# Vacuum lifting beam with suction cups, for sheet and plate

**Who needs it, and why**
- Integrators fit out loading bays in sheet-metal shops. Each beam goes to one customer's crane and cutting table.
- One crane driver must be able to load the table alone, without clamps that mark the edges.

**What it must do**
- Lift 2,400 kg of flat, airtight steel, carried level.
- Take sheets from 1,000 × 2,000 to 2,000 × 4,000 mm, 3 to 35 mm thick, from stacks up to 30 mm uneven.
- Grip and release from the crane's controls, with no hand on the beam.
- Be reset for another format by one person, without tools.
- Hold at least twice the rated load, show its vacuum and sound a warning when the grip weakens.
- Meet EN 13155.
- Make 100 lifts a day indoors, at 5 to 40 °C, with dust and oily sheets.

**What it must fit**
- A 3.2 t crane with a single hook, which needs a link 60 × 110 mm inside.
- No electricity or compressed air at the hook, and nobody to charge batteries.
- Own mass: 550 kg at most.
- Height from sheet to top of link, load hanging: 2,650 mm at most.
- Plan size with everything drawn out: 3,700 × 1,500 mm at most.

**Business**
- 40 a year.
- Works cost up to €7,000 each. Tooling up to €12,000 in all.
- The maker is a small steel fabricator with its own turning shop. The lathe swings 420 mm, and there is no honing machine.

The designer's answer:

## What the grip must hold

The load is 2,400 × 9.81 = 23.5 kN, so the pads must hold 47 kN. With the beam's own 480 kg, the hook carries 28.3 kN.

A pad sealing at 340 mm has 0.0908 m², which gives 6.4 kN at 0.7 bar of vacuum. Eight such pads hold 2.2 times the load if all pull alike, which leaves little for uneven sharing. Ten hold 2.7 times, so I take ten, in pairs on five crossarms.

The longest sheet is the hard case. With the end crossarms drawn out to 1,441 mm, each carries about 988/4,000 of a 4 m plate: 593 kg, or 2.9 kN a pad. The factor there is 2.2.

## Where the vacuum comes from

| Option | Verdict |
|---|---|
| Electric pump or air ejector | No supply at the hook |
| Battery pump | Nobody charges it |
| Pistons drawn up by the crane | Chosen: the hoist does the work |

Two pistons with a mean diameter of 287 mm and a 150 mm stroke sweep 2 × 0.0647 m² × 150 mm = 19.4 litres. I estimate 8.5 litres of dead room in pads, hoses and housings, still to be measured. That gives 1 − 8.5/27.9, or about 0.7 bar.

Under light sheets the pistons float. The pads have seven times the pistons' area (0.908/0.129 m²), so they pull seven times the hanging weight. Above an estimated 570 kg the pistons reach their stops.

## Two generators under a spreader

One central generator would need a mean diameter of 406 mm, and its flange would not swing in the lathe. Clamped 250 mm from the middle, it would also put about 258 MPa into the main beam. Two generators, 885 mm either side of the middle, have 380 mm flanges. The beam, a 90 × 50 × 6 tube, then sees 5.8 kN × 385 mm / 32,300 mm³ = 69 MPa at the outer clamp bolts. Its middle sees more when six closed-up pads share 1,500 kg alike: (7.36 kN × 885 mm − 4.91 kN × 412 mm) / 32,300 mm³ = 139 MPa.

Sling legs shackled straight to the rods would pull them sideways. At 39° that is 11.3 kN, acting 351 mm above the cover at full stroke: about 950 MPa in a 35 mm rod. A welded I-section spreader takes this thrust, and the rods are pulled plumb.

Legs at 30° would make the lifter about 2,750 mm high, over the limit. At 39° it is 2,370 mm, and each leg carries 1.85 t. A 7 mm grade 120 sling, rated 3.35 t as a pair, covers it.

## A piston without a honed bore

A sliding seal wants a honed cylinder, which the maker can't produce. A rolling diaphragm only needs a smooth wall, so the upper barrel is rolled plate with its seam dressed. The 2 mm nitrile skin rolls in a 15 mm gap. Its knitted ply carries 0.07 MPa × 15 mm / 2 = 0.5 N per mm of edge.

The lower barrel is narrower, bored to 286 mm. At the upper barrel's 302 mm it would add 1.2 litres of dead room per generator. An acetal ring, 1.5 mm clear of the bore, keeps the piston off the wall. Four umbrella valves in each piston let air out as it sinks, so the diaphragm isn't blown back.

At full stroke the rod's head presses the stop ring against the guide bush. It presses with 14.1 kN, about 8 MPa on the ring. Of this, 4.5 kN holds the piston up against the vacuum, and the rest passes in compression into the cover.

## Gripping and releasing by landing

The driver has only the hoist, so slack chains must work the valve. In the left rod's head a cross pin runs between two toothed sleeves. Each landing and hoist turns it 45°, into a deep or a shallow notch. A deep notch leaves the valve shut; a shallow one lifts it 8.3 mm.

A valve in each piston could fall out of step. I fit one, and a 22 mm balance pipe joins the two chambers. At 100 lifts a day the teeth index about 200 times, so they are case hardened.

## Crossarms and pads that move by hand

- **Crossarms:** 45 × 45 × 4 tube. With pads fully out, 2.9 kN × 421 mm / 7,680 mm³ = 159 MPa beside the saddle.
- **Setting:** saddles and sliders are short tubes, each held by a star knob. Spring pins keep them from sliding off.
- **Short sheets:** two cocks shut off the end crossarms. The other six pads close up to 1,224 mm over their lips and carry 1,500 kg.
- **Uneven stacks:** each pad hangs in a slot with 45 mm of float and tilts ±10°.

## Pieces, materials and processes

At 80 housings a year, patterns for castings would eat the tooling budget. Laser-cut plate needs none, and money for moulds goes only to rubber.

| Pieces | Material | Process and what it asks |
|---|---|---|
| Beam, crossarms, saddles, sliders | S355 | Sawn tube in plain lengths, drilled |
| Spreader, lugs, hangers | S355 | Sawn flats and laser-cut plate, welded |
| Barrels, piston skirts | S355 | Laser-cut strip, rolled, seam welded; lower barrel bored |
| Flanges, covers, bases, pad plates | S355 | Laser-cut discs; only the working faces turned |
| Rods | C45 | Turned, ground, hard chromed |
| Toothed sleeves | 16MnCr5 | Turned, milled, hardened, ground |
| Plunger, valve seat, plug | Brass | Turned |
| Guide bushes; guide rings | Bronze; acetal | Turned; laser-cut |
| Seal rings, diaphragms | Nitrile, for oily sheets | Compression moulded |
| Instrument case; lid | DC01; PA12 | Folded; sintered, which spares a mould at 40 a year |

Sling, shackles, eye nuts, knobs, fittings, cocks, gauge and horn are bought.

## Hoses, gauge and warning

One circuit of 13 × 19 mm hose joins all pads. The feed hoses are 400 mm long, and 375 mm is needed at the inner crossarms' inner stops. The end hoses are 520 mm for 485 mm.

An 80 mm gauge sits on the front of the left generator. Magnets in the left piston arm a battery alarm in the last fifth of the stroke. A leak makes a floating piston climb into that zone. The horn is to sound below 0.65 bar, or at a 10% fall from the peak; the model still has it at 0.5 bar. A floating piston without a leak enters the zone at 15.5/(15.5 + 8.5), which is about 0.65 bar too, so a trial must show that light sheets don't set the horn off. Hoisted empty, the pistons enter the zone too, so the horn must stay silent until the vacuum there has passed 0.05 bar, which isn't in the model yet. Up to that point they pull at most 0.005 MPa × 129,000 mm² = 0.65 kN, too little to raise the 350 kg of lifter that hangs on them. A trial must also show that a badly leaking grip can't lift a light sheet in silence once the pistons are on their stops. A primary lithium block feeds it, so nothing is charged.

## Assembly and service

1. Weld, machine and coat the housings, pistons and frames.
2. Fit the valve in the left rod, then capture each rod with its stop ring and clamp the diaphragm.
3. Bolt housing to base, lower the piston in, close the cover, then lock and pin the eye nut on the rod. The left piston's magnets face the switch, within 10°.
4. Slide all crossarms on before clamping the generators, which then bar the way. Removing an inner crossarm later means unclamping a generator and driving out the pins in its way.
5. Fit instruments, balance pipe, sliders, pads and hoses.
6. Shackle on spreader and sling, and proof load to 3,600 kg, 1.5 times the rated load.

Pad filters unscrew from below for cleaning.

## Check against the brief

| Target | Verdict |
|---|---|
| 2,400 kg, carried level | To be tested. Crossarm 159 MPa worked; cover about 150 MPa estimated. Floating pistons share one vacuum, so an off-centre sheet tilts the beam; how far has to be worked out, for the larger pistons too |
| Twice the rated load | To be tested: 2.7 with even sharing, 2.2 at the end pads of a 4 m sheet |
| EN 13155 | Missed: it wants stroke in reserve, and above about 570 kg there is none. The rest is not shown |
| Sheet formats | Met in length, width and weight. Ten pads need about 2,650 mm of length, and a 35 mm plate that long and 2,000 mm wide weighs 2.65 × 2 × 0.035 × 7,850 = 1,456 kg. Six pads are therefore rated for 1,500 kg, which they hold 2.6 times if all pull alike. A 4 m sheet needs the end crossarms drawn out. If it is 3 mm thick, its ends sag about 6 mm beyond the end pads' middles, and a trial must show that the lips stay tight |
| 30 mm uneven stacks | Met, 45 mm |
| Reset without tools | Met, 15 knobs and two cocks |
| Grip and release from the crane | To be tested. A landing too short to index must be repeated |
| Gauge and warning | Fitted; alarm to be tested. At 0.5 bar the pads hold 1.9 times the load if all pull alike, and 1.6 times at the ends of a 4 m sheet, both under two. So it must be reset to 0.65 bar, since 2 × 2.9 kN / 0.0908 m² is 0.64 bar; that is close under the estimated 0.7 bar, which has to be measured first |
| 100 lifts a day, dust and oil, 5 to 40 °C | To be tested. The crossarms' welds to the saddles see the 159 MPa come and go, so their fatigue life must be calculated before release |
| 3.2 t crane | Met, 2,880 kg in all |
| Hook link | Met, 60 × 110 mm |
| No supply, no charging | Met |
| Own mass 550 kg | 480 kg with the small pistons; open with the larger ones |
| Height 2,650 mm | Met, 2,370 mm at full stroke |
| Plan 3,700 × 1,500 mm | Met, 3,283 × 1,303 mm |
| Works cost and tooling | Not costed. Plate housings and the sintered lid serve them, but prices must be gathered and held against €7,000 and €12,000 before release |

The weakest point is a leak under a heavy sheet. The pistons are already on their stops and can't make it up, so the alarm is the only guard. To keep stroke in reserve at full load and 0.7 bar, with about 350 kg of lifter also hanging on them, they need at least 27 kN / 0.07 MPa = 0.385 m², three times their present area, but at most 27 kN / 0.064 MPa = 0.42 m², or they float below the 0.64 bar that the end pads need. How to house that within the lathe's 420 mm and the 550 kg, with six pads still holding twice their load, has to be worked out. The hoses beside the generators also bend to an estimated 30 mm, against the 25 mm they allow.

The model below still has the small pistons, and rates six pads at 1,440 kg instead of 1,500 kg. No beam may be released until they are changed.

design.py (build123d, millimetres) builds the pieces and their assembly, and ends with product, the parts list, where each made piece names the folder of its shop programs. Its other words: bodies: what moves as one, the first standing still; joins: how the copies of a body hold; joints: a tree, each at 0 in the pose drawn; stops: copies that meet at the end of a range; loops: pins that close a linkage; followers: pushed along until they touch; cables: drawn only; order: each copy with the way it comes from, and how far; show: about six seconds of the product at work; stands: false if it is held, hung or bolted down; mounted: what a wall, door or bench holds; slings: cloth or cord fast to two bodies; carries: the load of its use; yearly: how many are made in a year; spec: the ratings, loads, sizes and flows of such a product; drives: what moves each axis; tools: tool points with their payload. Part 1 of 3:

FILE: design.py
"""Self-priming vacuum lifting beam for 2,400 kg of sheet: two crane-pulled vacuum generators and ten pads."""

from math import asin, cos, degrees, radians, sin, sqrt, tan

from build123d import *


# Threads as (major diameter, pitch); the G threads are pipe threads to ISO 228
G18, G14, G38, G12, G34 = (9.73, 0.907), (13.16, 1.337), (16.66, 1.337), (20.96, 1.814), (26.44, 1.814)
M30, PANEL_THREAD, HORN_THREAD = (30, 3.5), (8, 0.75), (29, 1)
CLEAR = {2: 2.4, 3: 3.4, 4: 4.5, 5: 5.5, 6: 6.6, 8: 9, 10: 11}
COARSE = {2: 0.4, 3: 0.5, 4: 0.7, 5: 0.8, 6: 1.0, 8: 1.25, 10: 1.5}

# Main beam, saddles and crossarms
BEAM_L, BEAM_W, BEAM_H, BEAM_R, BEAM_Z = 3000, 50, 90, 7, 272
BEAM_WALL = 6
SADDLE_L, SADDLE_W, SADDLE_H = 85, 60, 100
SADDLE_KNOB_Z = -12  # on the rear side
ARM_L, ARM_W, TUBE_WALL, TUBE_R = 1000, 45, 4, 6
ARM_X = (-1230, -577, 0, 577, 1230)
PORT_SIDE = (1, 1, -1, -1, -1)  # the side of each crossarm that its hoses drop on
ELBOW_SIDE = (1, 1, -1, -1, -1)
SPRING_PIN_D, END_PIN_IN, BEAM_PIN_L, ARM_PIN_L = 8, 12, 60, 55
INNER_OUT, INNER_IN, MIDDLE_TRAVEL, STOP_PIN_OUT = 5, 165, 120, 8  # pins behind the beam stop the three middle crossarms within reach of their hoses
STOP_REACH = (SADDLE_L + SPRING_PIN_D) / 2
STOP_X = (MIDDLE_TRAVEL + STOP_REACH, ARM_X[3] - INNER_IN - STOP_REACH, ARM_X[3] + INNER_OUT + STOP_REACH)
BEAM_TOP = BEAM_Z + BEAM_H / 2
SADDLE_TOP = BEAM_Z + SADDLE_H / 2
ARM_Z = BEAM_Z - SADDLE_H / 2 - ARM_W / 2
KNOB_D, KNOB_STUD, KNOB_TURNS, WELD_NUT_H = 50, 40, 9, 8

# Sliders and hangers
PAD_Y, SLIDER_L, SLIDER_W = 355, 65, 55
HANGER_W, TONGUE_T, SLOT_W, TONGUE_END, PAD_FLOAT = 45, 10, 14.6, 18, 45
PIVOT_Z, CHEEK_T, CHEEK_GAP, CHEEK_END = 95, 6, 11, 15
PIVOT_BUSH_D, PIVOT_HOLE = 14, 10.2
FOOT_W, FOOT_R, FOOT_T, FOOT_BOLT_R = 78, 12, 6, 38
PAD_TILT = 10

# Pads
PAD_D, PLATE_D, PLATE_T, PLATE_Z, PAD_PORT = 400, 352, 15, 6, 52
PLATE_RIB_D, PLATE_RIB_H, PLATE_GROOVE_D, PLATE_GROOVE_W = 340, 3.5, 332, 5  # seat of the seal ring
LIP_T, HEEL_D, HEEL_Z, RING_BORE, RING_SQUEEZE = 2.5, 362, 4, 334.4, 0.8
PAD_FILTER_T, PAD_FILTER_BORE, MESH_T = 4, 12, 0.8
PLATE_TOP = PLATE_Z + PLATE_T
FOOT_TOP = PLATE_TOP + FOOT_T
TONGUE_L = ARM_Z - SLIDER_W / 2 - PIVOT_Z

# Hose junctions
JUNCTION_Z, FITTING_D, FITTING_ARM, FITTING_BORE, ELBOW_X, ELBOW_UP = 353, 21, 22, 12, 65, 16
BRACKET_T, BRACKET_W, BRACKET_FOOT, BRACKET_HOLE = 3, 30, 40, 17
BARB_HEX, BARB_L, BARB_D, HOSE_D, TUBE_D = 6, 30, 13, 19, 4
BARB_COLLAR_D, FERRULE_D, FERRULE_WALL, FERRULE_END = 14.6, 20.2, 0.6, 1.5
OUTLET_Y, OUTLET_DROP = -50, 28
COCK_L, COCK_AF, COCK_BORE, COCK_BALL_D, COCK_BALL_Z, COCK_STEM_D, COCK_LEVER = 40, 21, 10, 16, 16, 6, 22
PIPE_D, PIPE_WALL, PIPE_Y, PIPE_DROP, PIPE_SOCKET, PIPE_ELBOW_D, PIPE_ELBOW_L = 22, 1.5, 55, 30, 22, 32, 40  # balance pipe behind the beam

# Generator housing; heights count from the underside of the base
GENERATOR_X, FLANGE_D, BOLT_R = 885, 380, 175
BASE_T, SPIGOT_H, LOW_FLANGE_T, TOP_FLANGE_T, COVER_T = 12, 3, 12, 12, 12
REGISTER_D, REGISTER_H, LEAD_IN = 332, 2.5, 0.5  # centres the cover on the bore
LOW_BARREL_D, TOP_BARREL_D, STEP_Z, COVER_Z = 310, 326, 172, 363
BARREL_T = 12
ORING_BORE, ORING_CORD, ORING_SEAT_W, ORING_SEAT_H = 294, 3, 4.2, 2.3
COVER_ANGLES = [15 + 30 * k for k in range(12)]
BASE_ANGLES = [turn + side * a for turn in (0, 180) for side in (1, -1) for a in (26, 45, 75)]
CLAMP_X, CLAMP_Y, CLAMP_W, CLAMP_L, CLAMP_T = 172, 32, 50, 96, 15
CLAMP_BOLT_L, WASHER_T = 150, 2  # the bolt stands three threads out of its nut
BASE_PIN_L, BASE_PIN_X, BASE_PIN_HOLE = 16, 110, 8.5  # pins that locate a generator on the beam
BOSS_W, BOSS_H, BOSS_FACE, GAUGE_Z, SENSE_ANGLE = 80, 96, 165, 124, 239
CASE_SCREW, BOSS_T, GAUGE_PASSAGE, TAP_DEPTH = (30, 34), 16, 8, {4: 7, 5: 7.5, 6: 8}
STRAINER_D, STRAINER_T, STRAINER_SCREW = 50, 1, 18
BREATHER_R, CAP_D, CAP_H, CAP_SCREW = 110, 40, 12, 14.5
BREATHER_HOLE, FILTER_D, FILTER_T, CAP_ROOM_D, CAP_ROOM_H, CAP_VENT_D, CAP_VENT_Z = 16, 20, 3, 16, 10, 6.5, 6.5
SWITCH_ANGLE, SWITCH_Z, SWITCH_L, SWITCH_AF = 180, 148, 10, 24  # signals the last fifth of the stroke
LOW_BORE = LOW_BARREL_D - 2 * BARREL_T
TOP_BORE = TOP_BARREL_D - 2 * BARREL_T
BASE_SPIGOT_D = LOW_BORE - 0.2
COVER_SPIGOT_D = REGISTER_D - 0.2
PIPE_L = 2 * (GENERATOR_X - PIPE_ELBOW_L + PIPE_SOCKET)
LOW_BARREL_Z = BASE_T + LOW_FLANGE_T
LOW_BARREL_H = STEP_Z - LOW_BARREL_Z
TOP_FLANGE_Z = COVER_Z - TOP_FLANGE_T
TOP_BARREL_H = TOP_FLANGE_Z - STEP_Z
FLOOR_Z = BASE_T + SPIGOT_H
COVER_TOP = COVER_Z + COVER_T
CEILING_Z = COVER_Z - REGISTER_H
COVER_H = COVER_TOP - CEILING_Z

# Piston and diaphragm; heights count from the underside of the piston
STROKE, RISEN, FREE_TRAVEL = 150, 7, 25  # fully hoisted, the lifter is 2,370 high
PISTON_D, PISTON_H, BOTTOM_T, DECK_Z, RIM_T, RIM_BORE, RIM_BOLT_R, EDGE_R = 272, 175, 25, 23, 24, 196, 110, 3
GUIDE_RING_D, GUIDE_RING_BORE, GUIDE_RING_T, GUIDE_RING_SCREW_R = 283, 228, 5, 123
MAGNET_D, MAGNET_T, MAGNET_R, MAGNETS, MAGNET_PITCH = 15, 3, 128.5, 3, 9  # an arc of like poles works the stroke switch
SKIN, PLY_T, SQUEEZE, SKIN_RIM_D, SKIN_BORE, FOLD_DROP, CLAMP_RING_T = 2, 0.5, 0.4, 326, 246, 8, 10
BEAD_W, BEAD_H, BEAD_R, BEAD_PLAY, GROOVE_W, GROOVE_H = 5, 3, 1.5, 0.5, 7, 2.4  # a bead is squeezed 1 in 5 and fills 85% of its groove
RELIEF_R, UMBRELLA_D, UMBRELLA_STEM, UMBRELLA_LAND, UMBRELLA_ROOM, PORT_D, PORT_R = 89, 50, 8, 5, 12, 10, 15  # relief valves
CAGE_D, CAGE_BORE, CAGE_THROAT, CAGE_STEP, CAGE_VENT_D, CAGE_VENT_Z = 110, 60.2, 48, 40, 16, 52
STOP_RING_T, STOP_RING_BORE, STOP_BOLT_R = 15, 37.5, 43
SEAT_D, SEAT_BORE, SEAT_LIP_D, SEAT_FLANGE_D, SEAT_FLANGE_T, SEAT_LIP_H, PRESS = 30, 18, 20.5, 38, 3, 2, 0.07
GUIDE_RING_SINK, GUIDE_RING_TAP, RIM_TAP, STOP_TAP = 11.4, 13, 15, 18
CAGE_PILOT_D = CAGE_THROAT - 0.1
DRILL_POINT = 0.3  # a drill's point, over its diameter
UMBRELLA_ROOM_H = DECK_Z - UMBRELLA_LAND - DRILL_POINT * (UMBRELLA_ROOM - UMBRELLA_STEM)
SKIN_SEAT_H = REGISTER_H + SKIN - SQUEEZE
OUTER_GROOVE_BORE = SKIN_RIM_D - 2 * (BEAD_W + BEAD_PLAY)
RIM_RECESS_D = SKIN_BORE + 2 * (BEAD_W + BEAD_PLAY)
CLAMP_STEP_D, CLAMP_STEP_H, CLAMP_RING_Z = RIM_RECESS_D - 2 * GROOVE_W, GROOVE_H + SKIN - SQUEEZE, PISTON_H - GROOVE_H

# Rod and its guide
ROD_D, COLLAR_D, COLLAR_H, COLLAR_Z, ROD_THREAD_L = 35, 63, 29, 786, 56
ROD_PLAY = 0.15  # 0.07 is left once the rod is plated and the bush is pressed in
HEAD_D, HEAD_H, HEAD_BORE, HEAD_BORE_H, TAIL_HOLE, TAIL_HOLE_H = 60, 60, 40.3, 44, 10.3, 85
GUIDE_D, GUIDE_FLANGE_D, GUIDE_FLANGE_T, GUIDE_SCREW_R, GUIDE_PILOT_D, GUIDE_LIP_D, GUIDE_LIP_T = 62, 100, 10, 41, 52, 36, 5
BUSH_D, BUSH_FLANGE_D, BUSH_FLANGE_T, WIPER_T, WIPER_BORE = 44, 60, 4, 4, 33.8
ROD_ROOT, ROD_RELIEF_D, ROD_RELIEF_W = 1, 25, 6
SPANNER_HOLE, SPANNER_HOLE_H, EYE_PIN_Z = 6, 8, 15
GUIDE_SPIGOT_D = GUIDE_PILOT_D - 0.1
PISTON_Z = FLOOR_Z + GUIDE_RING_T + RISEN
HEAD_Z = CAGE_STEP + FREE_TRAVEL
CAGE_TOP = HEAD_Z + HEAD_H
ROD_L = COLLAR_Z - BEAM_TOP - PISTON_Z - HEAD_Z
GUIDE_H = CEILING_Z - (PISTON_Z + STROKE - RISEN + CAGE_TOP + STOP_RING_T) - BUSH_FLANGE_T
BUSH_H = GUIDE_H + COVER_H - GUIDE_LIP_T - WIPER_T
FOLD_Z = FLOOR_Z + GUIDE_RING_T + PISTON_H - FOLD_DROP + RISEN / 2
OUTER_RIM_Z, INNER_RIM_Z = COVER_Z - SKIN_SEAT_H - FOLD_Z, PISTON_Z + PISTON_H - FOLD_Z

# Alternating valve, in the left piston only, so that it has none to fall out of step with; heights count from the underside of the rod's head
SLEEVE_D, SLEEVE_BORE, NOTCHES, NOTCH_R, RAMP = 40, 26, 8, 3.2, 40
SHALLOW_Z, DEEP_FLOOR, DEEP_R, TOOTH_H, UPPER_NOTCH_Z = 18, 5, 1, 6, 33.8
LOWER_DIMPLE_Z, UPPER_DIMPLE_Z, DIMPLE_D, DIMPLE_H = 7, 39.5, 6.2, 1.6
CROSS_PIN_D, CROSS_PIN_HOLE, CROSS_PIN_L, CROSS_PIN_Z = 5, 4.97, 36, 9
PLUNGER_D, PLUNGER_TOP, TAIL_D, TAIL_TOP = 25.6, 17, 10, 55
DISC_D, DISC_T, FACE_T, FACE_SQUEEZE, DISC_HUB_D, DISC_HUB_H = 34, 5, 3, 0.3, 14, 1.3  # the face as the vacuum presses it
STEM_D, STEM_L, STEM_NECK_D, STEM_NECK_Z, STEM_NECK_W = 10, 15, 7, 8, 5
DISC_STEM_D = STEM_D - 0.1
NOTCH_PITCH, DEEP_W = 360 / NOTCHES, 2 * NOTCH_R
LOWER_SLEEVE_H = SHALLOW_Z + TOOTH_H
UPPER_SLEEVE_H = HEAD_BORE_H - UPPER_NOTCH_Z + TOOTH_H
SEAT_TOP = BOTTOM_T + SEAT_FLANGE_T + SEAT_LIP_H
DISC_Z = SEAT_TOP - FACE_SQUEEZE + FACE_T
PLUNGER_Z = DISC_Z + DISC_T + DISC_HUB_H
PLUNGER_DROP = HEAD_Z - PLUNGER_Z
VALVE_LIFT = SHALLOW_Z - NOTCH_R + CROSS_PIN_D / 2 - CROSS_PIN_Z
VALVE_TRAVEL = 19.8  # until the cross pin meets the upper teeth

# Eye nut to DIN 582 M30, shackles and spreader
EYE_D, EYE_BORE, EYE_UP, EYE_BASE_D, EYE_BASE_H = 108, 60, 55, 65, 27
SHACKLE_BAR, SHACKLE_GAP, SHACKLE_L, SHACKLE_EYE_D, SHACKLE_PIN_D = 14, 29, 48, 30, 16
SPREADER_L, SPREADER_H, SPREADER_W, SPREADER_Z, END_T = 1876, 120, 65, 1054, 6
FLAT_T, WEB_T = 10, 12
LUG_T, LUG_HOLE, LOW_LUG_W, LOW_LUG_R, TOP_LUG_X, TOP_LUG_UP = 20, 16.5, 104, 19, 785, 38
LUG_BOSS_D, LUG_BOSS_T = 30, 4  # behind the eyes of the shackles
TOP_LUG_OUTLINE = [(-40, -TOP_LUG_UP), (50, -TOP_LUG_UP), (50, -17), (22, 31), (-12, 31), (-40, 12)]
EYE_Z = COLLAR_Z + COLLAR_H
EYE_SEAT_Z = EYE_Z + EYE_UP + EYE_BORE / 2
LOW_PIN_Z = EYE_SEAT_Z + SHACKLE_L
TOP_PIN_Z = SPREADER_Z + SPREADER_H / 2 + TOP_LUG_UP
LOW_LUG_DROP = SPREADER_Z - SPREADER_H / 2 - LOW_PIN_Z

# Two-leg sling; link sizes are inside sizes
OVAL_L, OVAL_W, MASTER_BAR, END_LINK_BAR = 110, 60, 16, 13
COUPLER_L, COUPLER_W, COUPLER_BAR = 40, 17, 9
CHAIN_BAR, CHAIN_PITCH, CHAIN_W, CHAIN_LINKS = 7, 21, 9.8, 47
CHAIN_L = CHAIN_LINKS * CHAIN_PITCH
LEG_L = OVAL_W / 2 + COUPLER_L + CHAIN_L + COUPLER_L + OVAL_L + SHACKLE_L
LEG_ANGLE = degrees(asin(TOP_LUG_X / LEG_L))
APEX_Z = TOP_PIN_Z + LEG_L * cos(radians(LEG_ANGLE))

# Instrument case; x across, y up from the gauge's axis, z out from the boss
CASE_W, CASE_LOW, CASE_HIGH, CASE_DEPTH, CASE_T, FRONT_T = 96, -45, 175, 55, 2, 3
CASE_BEND_R, CORNER_LAP, CASE_GAUGE_HOLE = 2, 1.8, 24
GAUGE_D, GAUGE_SWEEP, GAUGE_WINDOW, GAUGE_WINDOW_Y = 80, 270, (83, 90), 3.5
GAUGE_NECK, GAUGE_H, SPANNER_SLOT, SPANNER_SLOT_Z = 16, 24, (64, 8), 12
DIAL_Z = GAUGE_NECK + GAUGE_H - 3
LID_W, LID_H, LID_T, LID_Y, HORN_D, HORN_BEZEL, HORN_Y = 72, 116, 7, 110, 36, 42, 75
LID_WALL, LID_SCREW, LID_WINDOW, HORN_HOLE = 2.5, (31, 50), (52, 108), 29.6
LEAD_GLAND_Y, GLAND_Y, BUTTON_Y, LAMP_Y, SIDE_Z = 48, 78, 112, 146, 27
GLAND_HOLE, PANEL_HOLE, STANDOFF_D, STANDOFF_H = 12.2, 8.3, 4.2, 8
BOARD_W, BOARD_H, BOARD_T, BOARD_Y, BOARD_SCREW = 48, 50, 1.6, 137, (19.5, 20.5)
SENSOR_AT, SOCKETS_AT = (-8, -6), {"battery": (-6, -20), "horn": (6, -20), "lamp": (-18.5, 9), "button": (-19.5, -8), "stroke": (19, 9)}
SOCKET_PITCH = {"battery": 2.5, "horn": 2.5, "lamp": 2, "button": 2, "stroke": 2}  # JST XH, XA and three PH
BATTERY_Y, BATTERY_SIZE, HOLDER_FLOOR, HOLDER_SCREW = 82, (26.5, 48.5, 17.5), 6, 14  # a 6LR61 block

STANDING = (Align.CENTER, Align.CENTER, Align.MIN)
HANGING = (Align.CENTER, Align.CENTER, Align.MAX)
OVER, FRONT, BACK = Rot(180, 0, 0), Rot(90, 0, 0), Rot(-90, 0, 0)
SIDES = (-1, 1)


def half_section(points):
    """The sketch of a turned piece from (radius, height) points."""
    with BuildSketch(Plane.XZ) as section:
        Polygon(*points, align=None)
    return section.sketch


def ring(outside, inside):
    with BuildSketch() as section:
        Circle(outside / 2)
        Circle(inside / 2, mode=Mode.SUBTRACT)
    return section.sketch


def box_section(plane, width, height, wall, radius):
    with BuildSketch(plane) as section:
        RectangleRounded(width, height, radius)
        RectangleRounded(width - 2 * wall, height - 2 * wall, radius - wall, mode=Mode.SUBTRACT)
    return section.sketch


def hexagon(across, z=0):
    with BuildSketch(Plane.XY.offset(z)) as section:
        RegularPolygon(across / 2, 6, major_radius=False)
    return section.sketch


def polar(radius, angles):
    return [(radius * cos(radians(a)), radius * sin(radians(a))) for a in angles]


def evenly(radius, count, start=0):
    return polar(radius, [start + 360 * k / count for k in range(count)])


def corners(x, y, middle=0):
    return [(a * x, middle + b * y) for a in (-1, 1) for b in (-1, 1)]


def holes(spots, diameter, z, depth):
    """Holes along +z from the height z."""
    with Locations(*[(x, y, z) for x, y in spots]):
        Cylinder(diameter / 2, depth, align=STANDING, mode=Mode.SUBTRACT)


def blind_threads(spots, size, z, depth, turn=Rot(0, 0, 0)):
    """Tapped holes down from the height z, with the tap drill two pitches deeper."""
    with Locations(*[Pos(x, y, z) * turn for x, y in spots]):
        Cylinder(size / 2, depth, align=HANGING, mode=Mode.SUBTRACT)
        Cylinder((size - COARSE[size]) / 2, depth + 2 * COARSE[size], align=HANGING, mode=Mode.SUBTRACT)


def radial(angle, radius, z):
    """A place on a round piece, with its z pointing outward."""
    return Rot(0, 0, angle) * Pos(radius, 0, z) * Rot(0, 90, 0)


def radial_holes(angles, diameter, radius, z, depth):
    with Locations(*[radial(a, radius, z) for a in angles]):
        Cylinder(diameter / 2, depth, align=HANGING, mode=Mode.SUBTRACT)


def ring_groove(bore, width, z, depth):
    """A round groove down from the height z."""
    extrude(Plane.XY.offset(z) * ring(bore + 2 * width, bore), -depth, mode=Mode.SUBTRACT)


def edges_at(part, radius, z):
    return [e for e in part.edges().filter_by(GeomType.CIRCLE) if abs(e.radius - radius) < 0.01 and abs(e.arc_center.Z - z) < 0.01]


FOOT_BOLTS = evenly(FOOT_BOLT_R, 4)
COVER_BOLTS = polar(BOLT_R, COVER_ANGLES)
BASE_BOLTS = polar(BOLT_R, BASE_ANGLES)
CLAMP_BOLTS = corners(CLAMP_X, CLAMP_Y)
BASE_PINS = evenly(BASE_PIN_X, 2)
BEAM_HOLES = [(side * GENERATOR_X + x, 0) for side in SIDES for x, _ in BASE_PINS]
STOP_PINS = sorted(side * x for side in SIDES for x in STOP_X)
BREATHERS = evenly(BREATHER_R, 4)
CAP_SCREWS = [(0, -CAP_SCREW), (0, CAP_SCREW)]
BREATHER_SCREWS = [(x + u, y + v) for x, y in BREATHERS for u, v in CAP_SCREWS]
GUIDE_SCREWS = evenly(GUIDE_SCREW_R, 4, 45)
STRAINER_SCREWS = [(-STRAINER_SCREW, 0), (STRAINER_SCREW, 0)]
STRAINER_HOLES = [(0, 0), *evenly(3.2, 6), *evenly(6.4, 12)]
GUIDE_RING_SCREWS = evenly(GUIDE_RING_SCREW_R, 6, 30)
MAGNET_SPOTS = polar(MAGNET_R, [SWITCH_ANGLE + (k - MAGNETS // 2) * MAGNET_PITCH for k in range(MAGNETS)])
RELIEFS = evenly(RELIEF_R, 4)
RELIEF_PORTS = [(x + u, y + v) for x, y in RELIEFS for u, v in evenly(PORT_R, 6)]
RIM_BOLTS = evenly(RIM_BOLT_R, 12, 15)
STOP_BOLTS = evenly(STOP_BOLT_R, 6)
CAGE_VENTS = (45, 135, 225, 315)
LOWER_DIMPLES, UPPER_DIMPLES = (NOTCH_PITCH, NOTCH_PITCH + 180), (0,)
CASE_SCREWS = corners(*CASE_SCREW)
LID_SCREWS = corners(*LID_SCREW, LID_Y)
BOARD_SCREWS = corners(*BOARD_SCREW)
HOLDER_SCREWS = [(0, -HOLDER_SCREW), (0, HOLDER_SCREW)]
SIDE_HOLES = [(LEAD_GLAND_Y, GLAND_HOLE), (GLAND_Y, GLAND_HOLE), (BUTTON_Y, PANEL_HOLE), (LAMP_Y, PANEL_HOLE)]


# Beam, crossarms and pads


def make_main_beam():
    with BuildPart() as beam:
        extrude(box_section(Plane.YZ, BEAM_W, BEAM_H, BEAM_WALL, BEAM_R), BEAM_L / 2, both=True)
        with GridLocations(BEAM_L - 2 * END_PIN_IN, 0, 2, 1):
            Cylinder(SPRING_PIN_D / 2, BEAM_W, rotation=(90, 0, 0), mode=Mode.SUBTRACT)
        holes(BEAM_HOLES, BASE_PIN_HOLE, BEAM_H / 2 - BEAM_WALL, BEAM_WALL)
        with Locations(*[Pos(x, BEAM_W / 2, 0) * BACK for x in STOP_PINS]):
            Cylinder(SPRING_PIN_D / 2, BEAM_WALL, align=HANGING, mode=Mode.SUBTRACT)
    return beam.part


def make_balance_pipe():
    """Makes one room of both vacuum chambers, so that the left valve vents the right one as well."""
    with BuildPart() as pipe:
        extrude(Plane.YZ * ring(PIPE_D, PIPE_D - 2 * PIPE_WALL), PIPE_L / 2, both=True)
    return pipe.part


def make_saddle():
    with BuildPart() as saddle:
        extrude(box_section(Plane.YZ, SADDLE_W, SADDLE_H, TUBE_WALL, TUBE_R), SADDLE_L / 2, both=True)
        radial_holes([90], CLEAR[10], SADDLE_W / 2, SADDLE_KNOB_Z, TUBE_WALL)
    return saddle.part


def make_crossarm():
    with BuildPart() as arm:
        extrude(box_section(Plane.XZ, ARM_W, ARM_W, TUBE_WALL, TUBE_R), ARM_L / 2, both=True)
        with GridLocations(0, ARM_L - 2 * END_PIN_IN, 1, 2):
            Cylinder(SPRING_PIN_D / 2, ARM_W, mode=Mode.SUBTRACT)
    return arm.part


def make_junction_bracket():
    """An angle whose upright is clamped between the junction and its elbow."""
    rise = JUNCTION_Z - SADDLE_TOP
    with BuildPart() as bracket:
        with BuildSketch(Plane.XZ) as side:
            Polygon((0, 0), (BRACKET_FOOT, 0), (BRACKET_FOOT, BRACKET_T), (BRACKET_T, BRACKET_T), (BRACKET_T, rise), (0, rise), align=None)
            fillet(side.vertices().sort_by_distance((0, 0))[0], 2 * BRACKET_T)
            fillet(side.vertices().sort_by_distance((BRACKET_T, BRACKET_T))[0], BRACKET_T)
        extrude(amount=BRACKET_W / 2, both=True)
        with Locations(radial(0, 0, rise)):
            Cylinder(BRACKET_W / 2, BRACKET_T, align=STANDING)
            Cylinder(BRACKET_HOLE / 2, BRACKET_T, align=STANDING, mode=Mode.SUBTRACT)
    return bracket.part


def make_slider():
    with BuildPart() as slider:
        extrude(box_section(Plane.XZ, SLIDER_W, SLIDER_W, TUBE_WALL, TUBE_R), SLIDER_L / 2, both=True)
        radial_holes([0], CLEAR[10], SLIDER_W / 2, 0, TUBE_WALL)
    return slider.part


def make_tongue():
    """The pad's bolt hangs at the origin, and floats up the slot when the pad lands."""
    with BuildPart() as tongue:
        with BuildSketch() as outline:
            with Locations((0, -TONGUE_END)):
                Rectangle(HANGER_W, TONGUE_END + TONGUE_L, align=(Align.CENTER, Align.MIN))
            fillet(outline.vertices().group_by(Axis.Y)[0], 12)
            SlotCenterPoint((0, PAD_FLOAT / 2), (0, 0), SLOT_W, mode=Mode.SUBTRACT)
        extrude(amount=TONGUE_T)
    return tongue.part


def make_cheek():
    with BuildPart() as cheek:
        with BuildSketch() as outline:
            with Locations((0, CHEEK_END)):
                Rectangle(HANGER_W, CHEEK_END + PIVOT_Z - FOOT_TOP, align=(Align.CENTER, Align.MAX))
            fillet(outline.vertices().group_by(Axis.Y)[-1], 5)
            Circle(CLEAR[10] / 2, mode=Mode.SUBTRACT)
        extrude(amount=CHEEK_T)
    return cheek.part


def make_pivot_bush():
    """The pivot bolt clamps the cheeks on it, so that the tongue stays free."""
    with BuildPart() as bush:
        extrude(ring(PIVOT_BUSH_D, PIVOT_HOLE), CHEEK_GAP)
    return bush.part


def make_foot():
    with BuildPart() as foot:
        with BuildSketch():
            RectangleRounded(FOOT_W, FOOT_W, FOOT_R, rotation=45)
        extrude(amount=FOOT_T)
        holes(FOOT_BOLTS, CLEAR[6], 0, FOOT_T)
    return foot.part


def make_pad_plate():
    """The bolt holes are blind, so that only the hose tail opens into the vacuum."""
    with BuildPart() as plate:
        Cylinder(PLATE_D / 2, PLATE_T, align=STANDING)
        extrude(ring(PLATE_D, PLATE_RIB_D), PLATE_RIB_H, mode=Mode.SUBTRACT)
        extrude(Plane.XY.offset(PLATE_RIB_H) * ring(PLATE_D, PLATE_GROOVE_D), PLATE_GROOVE_W, mode=Mode.SUBTRACT)
        blind_threads(FOOT_BOLTS, 6, PLATE_T, TAP_DEPTH[6])
        holes([(PAD_PORT, PAD_PORT)], G38[0], 0, PLATE_T)
    return plate.part


def make_seal_ring():
    """A conical lip round a heel that bears on the sheet; its tongue snaps into the plate's groove, which squeezes it 14%."""
    rim, rib, bore, heel, lip = PLATE_D / 2, PLATE_RIB_D / 2, RING_BORE / 2, HEEL_D / 2, PAD_D / 2
    low, high = PLATE_Z + PLATE_RIB_H - RING_SQUEEZE, PLATE_Z + PLATE_RIB_H + PLATE_GROOVE_W
    with BuildPart() as seal:
        revolve(half_section([
            (rim, PLATE_TOP), (rim + 4, PLATE_TOP), (lip, LIP_T), (lip, 0), (lip - 2, 0), (heel + 4, PLATE_Z + 6), (heel + 1, PLATE_Z + 6), (heel, HEEL_Z),
            (rib, HEEL_Z), (rib, low), (bore, low), (bore, high), (rim, high)]), Axis.Z)
    return seal.part


# Generator housing


def make_base():
    with BuildPart() as base:
        Cylinder(FLANGE_D / 2, BASE_T, align=STANDING)
        Cylinder(BASE_SPIGOT_D / 2, FLOOR_Z, align=STANDING)  # spigot
        chamfer(edges_at(base, BASE_SPIGOT_D / 2, FLOOR_Z), LEAD_IN)
        ring_groove(ORING_BORE, ORING_SEAT_W, BASE_T, ORING_SEAT_H)
        holes(BASE_BOLTS, CLEAR[8], 0, BASE_T)
        holes(CLAMP_BOLTS, CLEAR[10], 0, BASE_T)
        holes(BASE_PINS, SPRING_PIN_D, 0, BASE_PIN_L / 2 + 1)
        holes([(0, OUTLET_Y)], G38[0], 0, FLOOR_Z)
        holes([(0, PIPE_Y)], G34[0], 0, FLOOR_Z)
        blind_threads([(x, OUTLET_Y) for x, _ in STRAINER_SCREWS], 4, FLOOR_Z, TAP_DEPTH[4])
    return base.part


def make_strainer():
    with BuildPart() as strainer:
        Cylinder(STRAINER_D / 2, STRAINER_T, align=STANDING)
        holes(STRAINER_HOLES, 2, 0, STRAINER_T)
        holes(STRAINER_SCREWS, CLEAR[4], 0, STRAINER_T)
    return strainer.part


def make_lower_flange():
    with BuildPart() as flange:
        extrude(ring(FLANGE_D, LOW_BORE), LOW_FLANGE_T)
        chamfer(edges_at(flange, LOW_BORE / 2, 0), LEAD_IN)
        holes(BASE_BOLTS, CLEAR[8], 0, LOW_FLANGE_T)
        holes(CLAMP_BOLTS, CLEAR[10], 0, LOW_FLANGE_T)
    return flange.part


def make_lower_barrel():
    """Bored after welding, in line with the seats of base and cover."""
    with BuildPart() as barrel:
        extrude(ring(LOW_BARREL_D, LOW_BORE), LOW_BARREL_H)
        radial_holes([270], GAUGE_PASSAGE, LOW_BARREL_D / 2, GAUGE_Z - LOW_BARREL_Z, 2 * BARREL_T)
        radial_holes([SENSE_ANGLE], G18[0], LOW_BARREL_D / 2, GAUGE_Z - LOW_BARREL_Z, 2 * BARREL_T)
        radial_holes([SWITCH_ANGLE], G12[0], LOW_BARREL_D / 2, SWITCH_Z - LOW_BARREL_Z, 2 * BARREL_T)
    return barrel.part


def make_upper_barrel():
    with BuildPart() as barrel:
        extrude(ring(TOP_BARREL_D, TOP_BORE), TOP_BARREL_H)
    return barrel.part


def make_top_flange():
    seat = TOP_FLANGE_T - SKIN_SEAT_H
    with BuildPart() as flange:
        extrude(ring(FLANGE_D, TOP_BORE), TOP_FLANGE_T)
        holes([(0, 0)], REGISTER_D, seat, SKIN_SEAT_H)  # takes the cover's spigot and the diaphragm's rim
        ring_groove(OUTER_GROOVE_BORE, GROOVE_W, seat, GROOVE_H)
        fillet(edges_at(flange, TOP_BORE / 2, seat), EDGE_R)
        chamfer(edges_at(flange, REGISTER_D / 2, TOP_FLANGE_T), LEAD_IN)
        holes(COVER_BOLTS, CLEAR[8], 0, TOP_FLANGE_T)
    return flange.part


def make_gauge_boss():
    """A flat pad on the barrel, its face at z = 0."""
    with BuildPart() as boss:
        Box(BOSS_W, BOSS_H, BOSS_T, align=HANGING)
        with Locations((0, 0, -BOSS_FACE)):
            Cylinder(LOW_BARREL_D / 2, BOSS_H, rotation=(90, 0, 0), mode=Mode.SUBTRACT)
        holes([(0, 0)], G14[0], -BOSS_T, BOSS_T)
        blind_threads(CASE_SCREWS, 5, 0, TAP_DEPTH[5])  # both bosses are alike, so the right one shows these empty
    return boss.part


def make_cover():
    """Its spigot, whose face is at z = 0, centres the rod's guide and clamps the diaphragm."""
    with BuildPart() as cover:
        extrude(ring(COVER_SPIGOT_D, GUIDE_PILOT_D), REGISTER_H)
        extrude(Plane.XY.offset(REGISTER_H) * ring(FLANGE_D, GUIDE_PILOT_D), COVER_T)
        holes(COVER_BOLTS, CLEAR[8], 0, COVER_H)
        holes(BREATHERS, BREATHER_HOLE, 0, COVER_H)
        holes(BREATHER_SCREWS, 4, 0, COVER_H)
        blind_threads(GUIDE_SCREWS, 6, 0, TAP_DEPTH[6], OVER)
        chamfer(edges_at(cover, GUIDE_PILOT_D / 2, 0) + edges_at(cover, COVER_SPIGOT_D / 2, 0), LEAD_IN)
    return cover.part


def make_breather_cap():
    with BuildPart() as cap:
        Cylinder(CAP_D / 2, CAP_H, align=STANDING)
        chamfer(edges_at(cap, CAP_D / 2, CAP_H), 1)
        holes([(0, 0)], FILTER_D, 0, FILTER_T)
        holes([(0, 0)], CAP_ROOM_D, 0, CAP_ROOM_H)
        holes(CAP_SCREWS, CLEAR[4], 0, CAP_H)
        radial_holes([0, 180], CAP_VENT_D, CAP_D / 2, CAP_VENT_Z, CAP_D / 2)
    return cap.part


def make_breather_filter():
    """Coarse open-cell foam: all the air of a release comes in through these."""
    with BuildPart() as foam:
        Cylinder(FILTER_D / 2, FILTER_T, align=STANDING)
    return foam.part


def make_rod_guide():
    """Hangs under the cover, whose underside is at z = 0."""
    pilot, bore, lip = GUIDE_SPIGOT_D / 2, BUSH_D / 2, GUIDE_LIP_D / 2
    with BuildPart() as guide:
        revolve(half_section([
            (bore, -GUIDE_H), (GUIDE_D / 2, -GUIDE_H), (GUIDE_D / 2, -GUIDE_FLANGE_T), (GUIDE_FLANGE_D / 2, -GUIDE_FLANGE_T), (GUIDE_FLANGE_D / 2, 0),
            (pilot, 0), (pilot, COVER_H), (lip, COVER_H), (lip, COVER_H - GUIDE_LIP_T), (bore, COVER_H - GUIDE_LIP_T)]), Axis.Z)
        chamfer(edges_at(guide, pilot, COVER_H) + edges_at(guide, bore, -GUIDE_H), 0.5)
        holes(GUIDE_SCREWS, CLEAR[6], -GUIDE_FLANGE_T, GUIDE_FLANGE_T)
    return guide.part


def make_guide_bush():
    """The rod's bearing; its flange is the lift stop."""
    with BuildPart() as bush:
        extrude(ring(BUSH_D + PRESS, ROD_D), BUSH_H)
        extrude(ring(BUSH_FLANGE_D, ROD_D), -BUSH_FLANGE_T)
        chamfer(edges_at(bush, (BUSH_D + PRESS) / 2, BUSH_H) + edges_at(bush, ROD_D / 2, -BUSH_FLANGE_T), 1)
    return bush.part


def make_wiper():
    with BuildPart() as wiper:
        extrude(ring(BUSH_D, WIPER_BORE), WIPER_T)
    return wiper.part


def make_clamp_plate():
    with BuildPart() as plate:
        with BuildSketch():
            RectangleRounded(CLAMP_W, CLAMP_L, 6)
        extrude(amount=CLAMP_T)
        holes([(0, -CLAMP_Y), (0, CLAMP_Y)], CLEAR[10], 0, CLAMP_T)
    return plate.part


# Piston


def make_piston_bottom():
    """A pilot centres the cage; the relief valves lie on the turned deck round it."""
    with BuildPart() as bottom:
        extrude(ring(PISTON_D, SEAT_D), DECK_Z)
        extrude(ring(CAGE_PILOT_D, SEAT_D), BOTTOM_T)
        chamfer(edges_at(bottom, CAGE_PILOT_D / 2, BOTTOM_T) + edges_at(bottom, SEAT_D / 2, BOTTOM_T), LEAD_IN)
        holes(RELIEF_PORTS, PORT_D, 0, DECK_Z)
        holes(RELIEFS, UMBRELLA_STEM, 0, DECK_Z)
        holes(RELIEFS, UMBRELLA_ROOM, 0, UMBRELLA_ROOM_H)
        with Locations(*[(x, y, UMBRELLA_ROOM_H) for x, y in RELIEFS]):
            Cone(UMBRELLA_ROOM / 2, 0, DRILL_POINT * UMBRELLA_ROOM, align=STANDING, mode=Mode.SUBTRACT)
        blind_threads(GUIDE_RING_SCREWS, 5, 0, GUIDE_RING_TAP, OVER)
    return bottom.part


def make_piston_skirt():
    with BuildPart() as skirt:
        extrude(ring(PISTON_D, PISTON_D - 2 * BARREL_T), PISTON_H - DECK_Z - RIM_T)
    return skirt.part


def make_piston_rim():
    """Its recess and the clamp ring's step form the groove for the diaphragm's inner bead."""
    with BuildPart() as rim:
        extrude(ring(PISTON_D, RIM_BORE), RIM_T)
        fillet(edges_at(rim, PISTON_D / 2, RIM_T), EDGE_R)
        holes([(0, 0)], RIM_RECESS_D, RIM_T - GROOVE_H, GROOVE_H)
        blind_threads(RIM_BOLTS, 8, RIM_T - GROOVE_H, RIM_TAP)
    return rim.part


def make_piston_cage():
    """Guides the rod's head; heights are the piston's."""
    with BuildPart() as cage:
        revolve(half_section([
            (CAGE_THROAT / 2, DECK_Z), (CAGE_D / 2, DECK_Z), (CAGE_D / 2, CAGE_TOP), (CAGE_BORE / 2, CAGE_TOP),
            (CAGE_BORE / 2, CAGE_STEP), (CAGE_THROAT / 2, CAGE_STEP)]), Axis.Z)
        chamfer(edges_at(cage, CAGE_BORE / 2, CAGE_TOP), 1)
        radial_holes(CAGE_VENTS, CAGE_VENT_D, CAGE_D / 2, CAGE_VENT_Z, CAGE_D / 2)
        blind_threads(STOP_BOLTS, 8, CAGE_TOP, STOP_TAP)
    return cage.part


def make_stop_ring():
    with BuildPart() as stop:
        extrude(ring(CAGE_D, STOP_RING_BORE), STOP_RING_T)
        holes(STOP_BOLTS, CLEAR[8], 0, STOP_RING_T)
    return stop.part


def make_guide_ring():
    """The rod guides the piston; this ring, 1.5 clear of the bore, keeps it off the barrel, and off the outlet when it is down."""
    with BuildPart() as guide:
        extrude(ring(GUIDE_RING_D, GUIDE_RING_BORE), GUIDE_RING_T)
        with Locations(*[(x, y, GUIDE_RING_T) for x, y in GUIDE_RING_SCREWS]):
            CounterSinkHole(CLEAR[5] / 2, GUIDE_RING_SINK / 2, counter_sink_angle=90)
        holes(MAGNET_SPOTS, MAGNET_D + 0.5, 0, GUIDE_RING_T)
    return guide.part


def make_clamp_ring():
    with BuildPart() as clamp:
        extrude(ring(CLAMP_STEP_D, RIM_BORE), CLAMP_RING_T)
        extrude(Plane.XY.offset(CLAMP_STEP_H) * ring(PISTON_D, RIM_BORE), CLAMP_RING_T - CLAMP_STEP_H)
        fillet(edges_at(clamp, PISTON_D / 2, CLAMP_STEP_H), EDGE_R)
        holes(RIM_BOLTS, CLEAR[8], 0, CLAMP_RING_T)
    return clamp.part


def skin_section(thickness, inset=0):
    """The diaphragm's section from its vacuum side, ending `inset` short of both rims; z = 0 is the middle of the fold."""
    wall, skirt, rim, bore = TOP_BORE / 2, PISTON_D / 2, SKIN_RIM_D / 2 - inset, SKIN_BORE / 2 + inset
    with BuildSketch(Plane.XZ) as section:
        with BuildLine():
            for t in (0, thickness):
                FilletPolyline((rim, OUTER_RIM_Z + t), (wall - t, OUTER_RIM_Z + t), (wall - t, 0), radius=EDGE_R + t)
                ThreePointArc((wall - t, 0), ((wall + skirt) / 2, t - (wall - skirt) / 2), (skirt + t, 0))
                FilletPolyline((skirt + t, 0), (skirt + t, INNER_RIM_Z + t), (bore, INNER_RIM_Z + t), radius=EDGE_R + t)
            Line((rim, OUTER_RIM_Z), (rim, OUTER_RIM_Z + thickness))
            Line((bore, INNER_RIM_Z), (bore, INNER_RIM_Z + thickness))
        make_face()
    return section.sketch


def make_diaphragm_ply():
    """Knitted polyester that carries the diaphragm's pull; it is anchored in both beads."""
    with BuildPart() as ply:
        revolve(skin_section(PLY_T, BEAD_W / 2), Axis.Z)
    return ply.part


def make_diaphragm():
    """It rolls between barrel and skirt, and hangs in their grooves by a bead on each rim."""
    with BuildPart() as diaphragm:
        revolve(skin_section(SKIN), Axis.Z)
        for bore, z in ((SKIN_RIM_D - 2 * BEAD_W, OUTER_RIM_Z), (SKIN_BORE, INNER_RIM_Z)):
            extrude(Plane.XY.offset(z) * ring(bore + 2 * BEAD_W, bore), -BEAD_H)
            fillet(edges_at(diaphragm, bore / 2, z - BEAD_H) + edges_at(diaphragm, bore / 2 + BEAD_W, z - BEAD_H), BEAD_R)
        revolve(skin_section(PLY_T, BEAD_W / 2), Axis.Z, mode=Mode.SUBTRACT)
    return diaphragm.part


# Rod and alternating valve


def make_valve_seat():
    with BuildPart() as seat:
        extrude(ring(SEAT_D + PRESS, SEAT_BORE), -(BOTTOM_T - 1))
        extrude(ring(SEAT_FLANGE_D, SEAT_BORE), SEAT_FLANGE_T)
        extrude(ring(SEAT_LIP_D, SEAT_BORE), SEAT_FLANGE_T + SEAT_LIP_H)
        chamfer(edges_at(seat, (SEAT_D + PRESS) / 2, 1 - BOTTOM_T), 1)
    return seat.part


def make_seat_plug():
    """Shuts the right piston, which has no alternating valve."""
    with BuildPart() as plug:
        Cylinder((SEAT_D + PRESS) / 2, BOTTOM_T - 1, align=HANGING)
        Cylinder(SEAT_FLANGE_D / 2, SEAT_FLANGE_T, align=STANDING)
        chamfer(edges_at(plug, (SEAT_D + PRESS) / 2, 1 - BOTTOM_T), 1)
    return plug.part


def make_piston_rod():
    """Both rods are alike; the right one's head stays empty."""
    with BuildPart() as rod:
        Cylinder(HEAD_D / 2, HEAD_H, align=STANDING)
        Cylinder((ROD_D - ROD_PLAY) / 2, ROD_L, align=STANDING)
        Cylinder(M30[0] / 2, ROD_L + ROD_THREAD_L, align=STANDING)
        with Locations((0, 0, HEAD_H)):
            Cone((ROD_D - ROD_PLAY) / 2 + ROD_ROOT, (ROD_D - ROD_PLAY) / 2, ROD_ROOT, align=STANDING)
        extrude(Plane.XY.offset(ROD_L) * ring(ROD_D, ROD_RELIEF_D), ROD_RELIEF_W, mode=Mode.SUBTRACT)
        holes([(0, 0)], HEAD_BORE, 0, HEAD_BORE_H)
        holes([(0, 0)], TAIL_HOLE, 0, TAIL_HOLE_H)
        chamfer(edges_at(rod, M30[0] / 2, ROD_L + ROD_THREAD_L), 2.5)
        chamfer(edges_at(rod, HEAD_D / 2, 0) + edges_at(rod, HEAD_BORE / 2, 0) + edges_at(rod, (ROD_D - ROD_PLAY) / 2, ROD_L), 0.8)
        radial_holes(LOWER_DIMPLES, 6, HEAD_D / 2, LOWER_DIMPLE_Z, HEAD_D / 4)
        radial_holes(UPPER_DIMPLES, 6, HEAD_D / 2, UPPER_DIMPLE_Z, HEAD_D / 4)
        radial_holes([90], SPRING_PIN_D, M30[0] / 2, ROD_L + COLLAR_H + EYE_PIN_Z, M30[0])
    return rod.part


def notch(angle, z, hand):
    """One tooth gap seen from the axis: a round seat at the height z, a steep flank and a ramp."""
    ramp, rise = radians(RAMP), TOOTH_H + 1
    foot = (-hand * NOTCH_R * sin(ramp), -NOTCH_R * cos(ramp))
    top = (foot[0] - hand * (rise - foot[1]) / tan(ramp), rise)
    with BuildSketch(Pos(0, 0, z) * Rot(0, 0, angle) * Location(Plane.YZ)) as gap:
        with BuildLine():
            Polyline((hand * NOTCH_R, 0), (hand * NOTCH_R, rise), top, foot)
            ThreePointArc(foot, (0, -NOTCH_R), (hand * NOTCH_R, 0))
        make_face()
    return gap.sketch


def dimples(angles, z):
    """Drilled seats for the tips of the set screws."""
    radial_holes(angles, DIMPLE_D, SLEEVE_D / 2, z, DIMPLE_H)
    with Locations(*[radial(a, SLEEVE_D / 2 - DIMPLE_H, z) for a in angles]):
        Cone(0, DIMPLE_D / 2, DRILL_POINT * DIMPLE_D, align=HANGING, mode=Mode.SUBTRACT)


def make_lower_sleeve():
    """Every second notch is a deep slot that leaves the valve shut."""
    with BuildPart() as sleeve:
        extrude(ring(SLEEVE_D, SLEEVE_BORE), LOWER_SLEEVE_H)
        for k in range(NOTCHES):
            extrude(notch(k * NOTCH_PITCH, SHALLOW_Z, 1), SLEEVE_D, dir=(*polar(1, [k * NOTCH_PITCH])[0], 0), mode=Mode.SUBTRACT)
        for k in range(NOTCHES // 4):
            with BuildSketch(Pos(0, 0, DEEP_FLOOR) * Rot(0, 0, 2 * k * NOTCH_PITCH) * Location(Plane.YZ)):
                RectangleRounded(DEEP_W, LOWER_SLEEVE_H, DEEP_R, align=(Align.CENTER, Align.MIN))
            extrude(amount=SLEEVE_D, both=True, mode=Mode.SUBTRACT)
        dimples(LOWER_DIMPLES, LOWER_DIMPLE_Z)
    return sleeve.part


def make_upper_sleeve():
    """Built teeth up and fitted teeth down, half a tooth on from the lower sleeve."""
    with BuildPart() as sleeve:
        extrude(ring(SLEEVE_D, SLEEVE_BORE), UPPER_SLEEVE_H)
        for k in range(NOTCHES):
            angle = (k + 0.5) * NOTCH_PITCH
            extrude(notch(angle, UPPER_SLEEVE_H - TOOTH_H, -1), SLEEVE_D, dir=(*polar(1, [angle])[0], 0), mode=Mode.SUBTRACT)
        dimples(UPPER_DIMPLES, HEAD_BORE_H - UPPER_DIMPLE_Z)
    return sleeve.part


def make_plunger():
    with BuildPart() as plunger:
        Cylinder(PLUNGER_D / 2, PLUNGER_DROP + PLUNGER_TOP, align=STANDING)
        Cylinder(TAIL_D / 2, PLUNGER_DROP + TAIL_TOP, align=STANDING)
        chamfer(edges_at(plunger, PLUNGER_D / 2, 0) + edges_at(plunger, TAIL_D / 2, PLUNGER_DROP + TAIL_TOP), 1)
        holes([(0, 0)], STEM_D, 0, STEM_L + 2)
        radial_holes([0], CROSS_PIN_HOLE, PLUNGER_D / 2, PLUNGER_DROP + CROSS_PIN_Z, PLUNGER_D)
        radial_holes([90], 4, PLUNGER_D / 2, STEM_NECK_Z, PLUNGER_D / 2)
    return plunger.part


def make_valve_disc():
    """Its stem swivels in the plunger, kept by a set screw in the neck."""
    hub, stem = DISC_T + DISC_HUB_H, DISC_STEM_D / 2
    low, high = hub + STEM_NECK_Z - STEM_NECK_W / 2, hub + STEM_NECK_Z + STEM_NECK_W / 2
    with BuildPart() as disc:
        revolve(half_section([
            (0, 0), (DISC_D / 2, 0), (DISC_D / 2, DISC_T), (DISC_HUB_D / 2, DISC_T), (DISC_HUB_D / 2, hub), (stem, hub), (stem, low),
            (STEM_NECK_D / 2, low), (STEM_NECK_D / 2, high), (stem, high), (stem, hub + STEM_L), (0, hub + STEM_L)]), Axis.Z)
        chamfer(edges_at(disc, stem, hub + STEM_L), 0.5)
    return disc.part


def make_valve_face():
    with BuildPart() as face:
        Cylinder(DISC_D / 2 - 1, FACE_T, align=STANDING)
    return face.part


def make_rod_collar():
    """A pin spanner to DIN 1810 B holds it while the eye nut is locked against it."""
    with BuildPart() as collar:
        extrude(ring(COLLAR_D, M30[0]), COLLAR_H)
        chamfer(edges_at(collar, COLLAR_D / 2, 0) + edges_at(collar, COLLAR_D / 2, COLLAR_H), 1)
        radial_holes([90], SPANNER_HOLE, COLLAR_D / 2, COLLAR_H / 2, SPANNER_HOLE_H)
    return collar.part



def make_spreader_web():
    with BuildPart() as web:
        Box(SPREADER_L - 2 * END_T, WEB_T, SPREADER_H - 2 * FLAT_T)
    return web.part


def make_spreader_flange():
    with BuildPart() as flange:
        Box(SPREADER_L - 2 * END_T, SPREADER_W, FLAT_T)
    return flange.part


def make_spreader_end():
    with BuildPart() as end:
        with BuildSketch():
            RectangleRounded(SPREADER_W, SPREADER_H, 2)
        extrude(amount=END_T)
    return end.part


def make_lower_lug():
    with BuildPart() as lug:
        with BuildSketch():
            Circle(LOW_LUG_R)
            with Locations((0, LOW_LUG_DROP)):
                Rectangle(LOW_LUG_W, 4, align=(Align.CENTER, Align.MAX))
            reach = sqrt((LOW_LUG_W / 2) ** 2 + (LOW_LUG_DROP - 4) ** 2)
            lean = degrees(asin((LOW_LUG_DROP - 4) / reach) - asin(sqrt(1 - (LOW_LUG_R / reach) ** 2)))
            Polygon(*polar(LOW_LUG_R, [180 - lean, lean]), (LOW_LUG_W / 2, LOW_LUG_DROP - 4), (-LOW_LUG_W / 2, LOW_LUG_DROP - 4), align=None)
            Circle(LUG_HOLE / 2, mode=Mode.SUBTRACT)
        extrude(amount=LUG_T)
    return lug.part


def make_upper_lug():
    with BuildPart() as lug:
        with BuildSketch() as outline:
            Polygon(*TOP_LUG_OUTLINE, align=None)
            fillet(outline.vertices().sort_by(Axis.Y)[2:], 15)
            Circle(LUG_HOLE / 2, mode=Mode.SUBTRACT)
        extrude(amount=LUG_T)
    return lug.part


def make_lug_boss():
    """Widens a lug to fill the shackle's jaw."""
    with BuildPart() as boss:
        extrude(ring(LUG_BOSS_D, LUG_HOLE), LUG_BOSS_T)
    return boss.part


# Instrument case


def make_case():
    """A tray with four folded walls, open to the front; a slot underneath drains it and lets a spanner reach the gauge."""
    height, middle, bend = CASE_HIGH - CASE_LOW, (CASE_HIGH + CASE_LOW) / 2, CASE_BEND_R + CASE_T
    with BuildPart() as case:
        for plane, across, along in ((Plane.XZ, CASE_W, height), (Plane.YZ, height, CASE_W)):
            with BuildSketch(Pos(0, middle, 0) * Location(plane)) as channel:
                Rectangle(across, CASE_DEPTH, align=(Align.CENTER, Align.MIN))
                fillet(channel.vertices().group_by(Axis.Y)[0], bend)
                with Locations((0, CASE_T)):
                    RectangleRounded(across - 2 * CASE_T, 2 * CASE_DEPTH, CASE_BEND_R, align=(Align.CENTER, Align.MIN), mode=Mode.SUBTRACT)
            extrude(amount=along / 2 - bend, both=True)
            with BuildSketch(Pos(0, middle, bend) * Location(plane)):
                with GridLocations(across - CASE_T, 0, 2, 1):
                    Rectangle(CASE_T, CASE_DEPTH - bend, align=(Align.CENTER, Align.MIN))
            extrude(amount=along / 2 - bend + CORNER_LAP, both=True)
        holes([(0, 0)], CASE_GAUGE_HOLE, 0, CASE_T)
        holes(CASE_SCREWS, CLEAR[5], 0, CASE_T)
        holes([(x, BOARD_Y + y) for x, y in BOARD_SCREWS], STANDOFF_D, 0, CASE_T)
        holes([(x, BATTERY_Y + y) for x, y in HOLDER_SCREWS], 2, 0, CASE_T)
        with BuildSketch(Plane.XZ.offset(-CASE_LOW)):
            with Locations((0, SPANNER_SLOT_Z)):
                SlotOverall(*SPANNER_SLOT)
        extrude(amount=-CASE_T, mode=Mode.SUBTRACT)
        for y, diameter in SIDE_HOLES:
            with Locations(Pos(0, y, 0) * radial(180, CASE_W / 2, SIDE_Z)):
                Cylinder(diameter / 2, CASE_T, align=HANGING, mode=Mode.SUBTRACT)
    return case.part


def make_case_front():
    with BuildPart() as front:
        with BuildSketch():
            with Locations((0, (CASE_HIGH + CASE_LOW) / 2)):
                RectangleRounded(CASE_W, CASE_HIGH - CASE_LOW, 2)
            with Locations((0, GAUGE_WINDOW_Y)):
                RectangleRounded(*GAUGE_WINDOW, 4, mode=Mode.SUBTRACT)
            with Locations((0, LID_Y)):
                RectangleRounded(*LID_WINDOW, 4, mode=Mode.SUBTRACT)
        extrude(amount=FRONT_T)
        holes(LID_SCREWS, 3, 0, FRONT_T)
    return front.part


def make_alarm_lid():
    with BuildPart() as lid:
        with BuildSketch():
            with Locations((0, LID_Y)):
                RectangleRounded(LID_W, LID_H, 4)
        extrude(amount=LID_T)
        fillet(lid.edges().group_by(Axis.Z)[-1], 1.5)
        with BuildSketch():
            with Locations((0, LID_Y)):
                RectangleRounded(*LID_WINDOW, 4)
        extrude(amount=LID_T - LID_WALL, mode=Mode.SUBTRACT)
        holes([(0, HORN_Y)], HORN_HOLE, 0, LID_T)
        holes(LID_SCREWS, CLEAR[3], 0, LID_T)
    return lid.part


def make_alarm_board():
    with BuildPart() as board:
        Box(BOARD_W, BOARD_H, BOARD_T, align=STANDING)
        holes(BOARD_SCREWS, 3.2, 0, BOARD_T)
    return board.part


# Bought lifting gear


def link(length, width, bar, sides=0):
    """An oval link in the xz plane, hanging from the top of its inside."""
    with BuildPart() as oval:
        with BuildLine(Plane.XZ) as path:
            r, top, low = (width + bar) / 2, -width / 2, width / 2 - length
            Line((r, top), (r, low))
            ThreePointArc((r, low), (0, low - r), (-r, low))
            Line((-r, low), (-r, top))
            ThreePointArc((-r, top), (0, top + r), (r, top))
        with BuildSketch(Plane.XY.offset(top)):
            with Locations((r, 0)):
                if sides:
                    RegularPolygon(bar / 2, sides, major_radius=False, rotation=180 / sides)
                else:
                    Circle(bar / 2)
        sweep(path=path.wire())
    return oval.part


def make_master_link():
    return link(OVAL_L, OVAL_W, MASTER_BAR)


def make_end_link():
    return link(OVAL_L, OVAL_W, END_LINK_BAR)


def make_coupler():
    bows = link(COUPLER_L, COUPLER_W, COUPLER_BAR)
    with BuildPart() as coupler:
        add(bows)
        with Locations((0, 0, -COUPLER_L / 2)):
            Cylinder(CHAIN_BAR / 2, COUPLER_W + 2 * COUPLER_BAR + 3, rotation=(0, 90, 0))
    return coupler.part


def make_chain():
    inside, play = CHAIN_PITCH - 0.4, 0.15
    step = (CHAIN_L + 2 * play - inside) / (CHAIN_LINKS - 1)
    one = link(inside, CHAIN_W, CHAIN_BAR, 8)
    with BuildPart() as chain:
        with Locations(*[Pos(0, 0, play - k * step) * Rot(0, 0, 90 * (k % 2)) for k in range(CHAIN_LINKS)]):
            add(one)
    return chain.part


def make_shackle():
    """A dee shackle with its pin along y through the origin and its bow below."""
    r = (SHACKLE_GAP + SHACKLE_BAR) / 2
    low = SHACKLE_GAP / 2 - SHACKLE_L
    with BuildPart() as shackle:
        with BuildLine(Plane.YZ) as path:
            Line((r, 0), (r, low))
            ThreePointArc((r, low), (0, low - r), (-r, low))
            Line((-r, low), (-r, 0))
        with BuildSketch():
            with Locations((0, r)):
                Circle(SHACKLE_BAR / 2 - 0.1)
        sweep(path=path.wire())
        with Locations((0, r, 0), (0, -r, 0)):
            Cylinder(SHACKLE_EYE_D / 2, SHACKLE_BAR, rotation=(90, 0, 0))
        Cylinder(SHACKLE_PIN_D / 2, 4 * r, rotation=(90, 0, 0), mode=Mode.SUBTRACT)
    return shackle.part


def make_shackle_pin():
    with BuildPart() as pin:
        Cylinder(SHACKLE_PIN_D / 2, SHACKLE_GAP + 2 * SHACKLE_BAR, align=HANGING)
        Cylinder(11, 5, align=STANDING)
        chamfer(edges_at(pin, 11, 5), 2)
    return pin.part


def make_eye_nut():
    """Once it is tight, it is drilled through with the rod and pinned."""
    with BuildPart() as eye:
        revolve(half_section([(0, 0), (EYE_BASE_D / 2, 0), (EYE_BASE_D / 2, 8), (EYE_BASE_D / 2 - 9, EYE_BASE_H), (0, EYE_BASE_H)]), Axis.Z)
        with Locations((0, 0, EYE_UP)):
            Torus((EYE_D + EYE_BORE) / 4, (EYE_D - EYE_BORE) / 4, rotation=(90, 0, 0))
        holes([(0, 0)], M30[0], 0, EYE_UP)
        radial_holes([90], SPRING_PIN_D, EYE_BASE_D / 2, EYE_PIN_Z, EYE_BASE_D)
    return eye.part


# Bought fittings and instruments


def make_star_knob():
    with BuildPart() as knob:
        revolve(half_section([(0, 0), (9, 0), (9, 8), (KNOB_D / 2, 18), (KNOB_D / 2, 27), (KNOB_D / 2 - 4, 31), (0, 32)]), Axis.Z)
        holes(evenly(KNOB_D / 2 + 4, 7), 15, 0, 32)
        Cylinder(5, KNOB_STUD, align=HANGING)
    return knob.part


def make_weld_nut():
    with BuildPart() as nut:
        extrude(hexagon(17), WELD_NUT_H)
        holes([(0, 0)], 10, 0, WELD_NUT_H)
    return nut.part
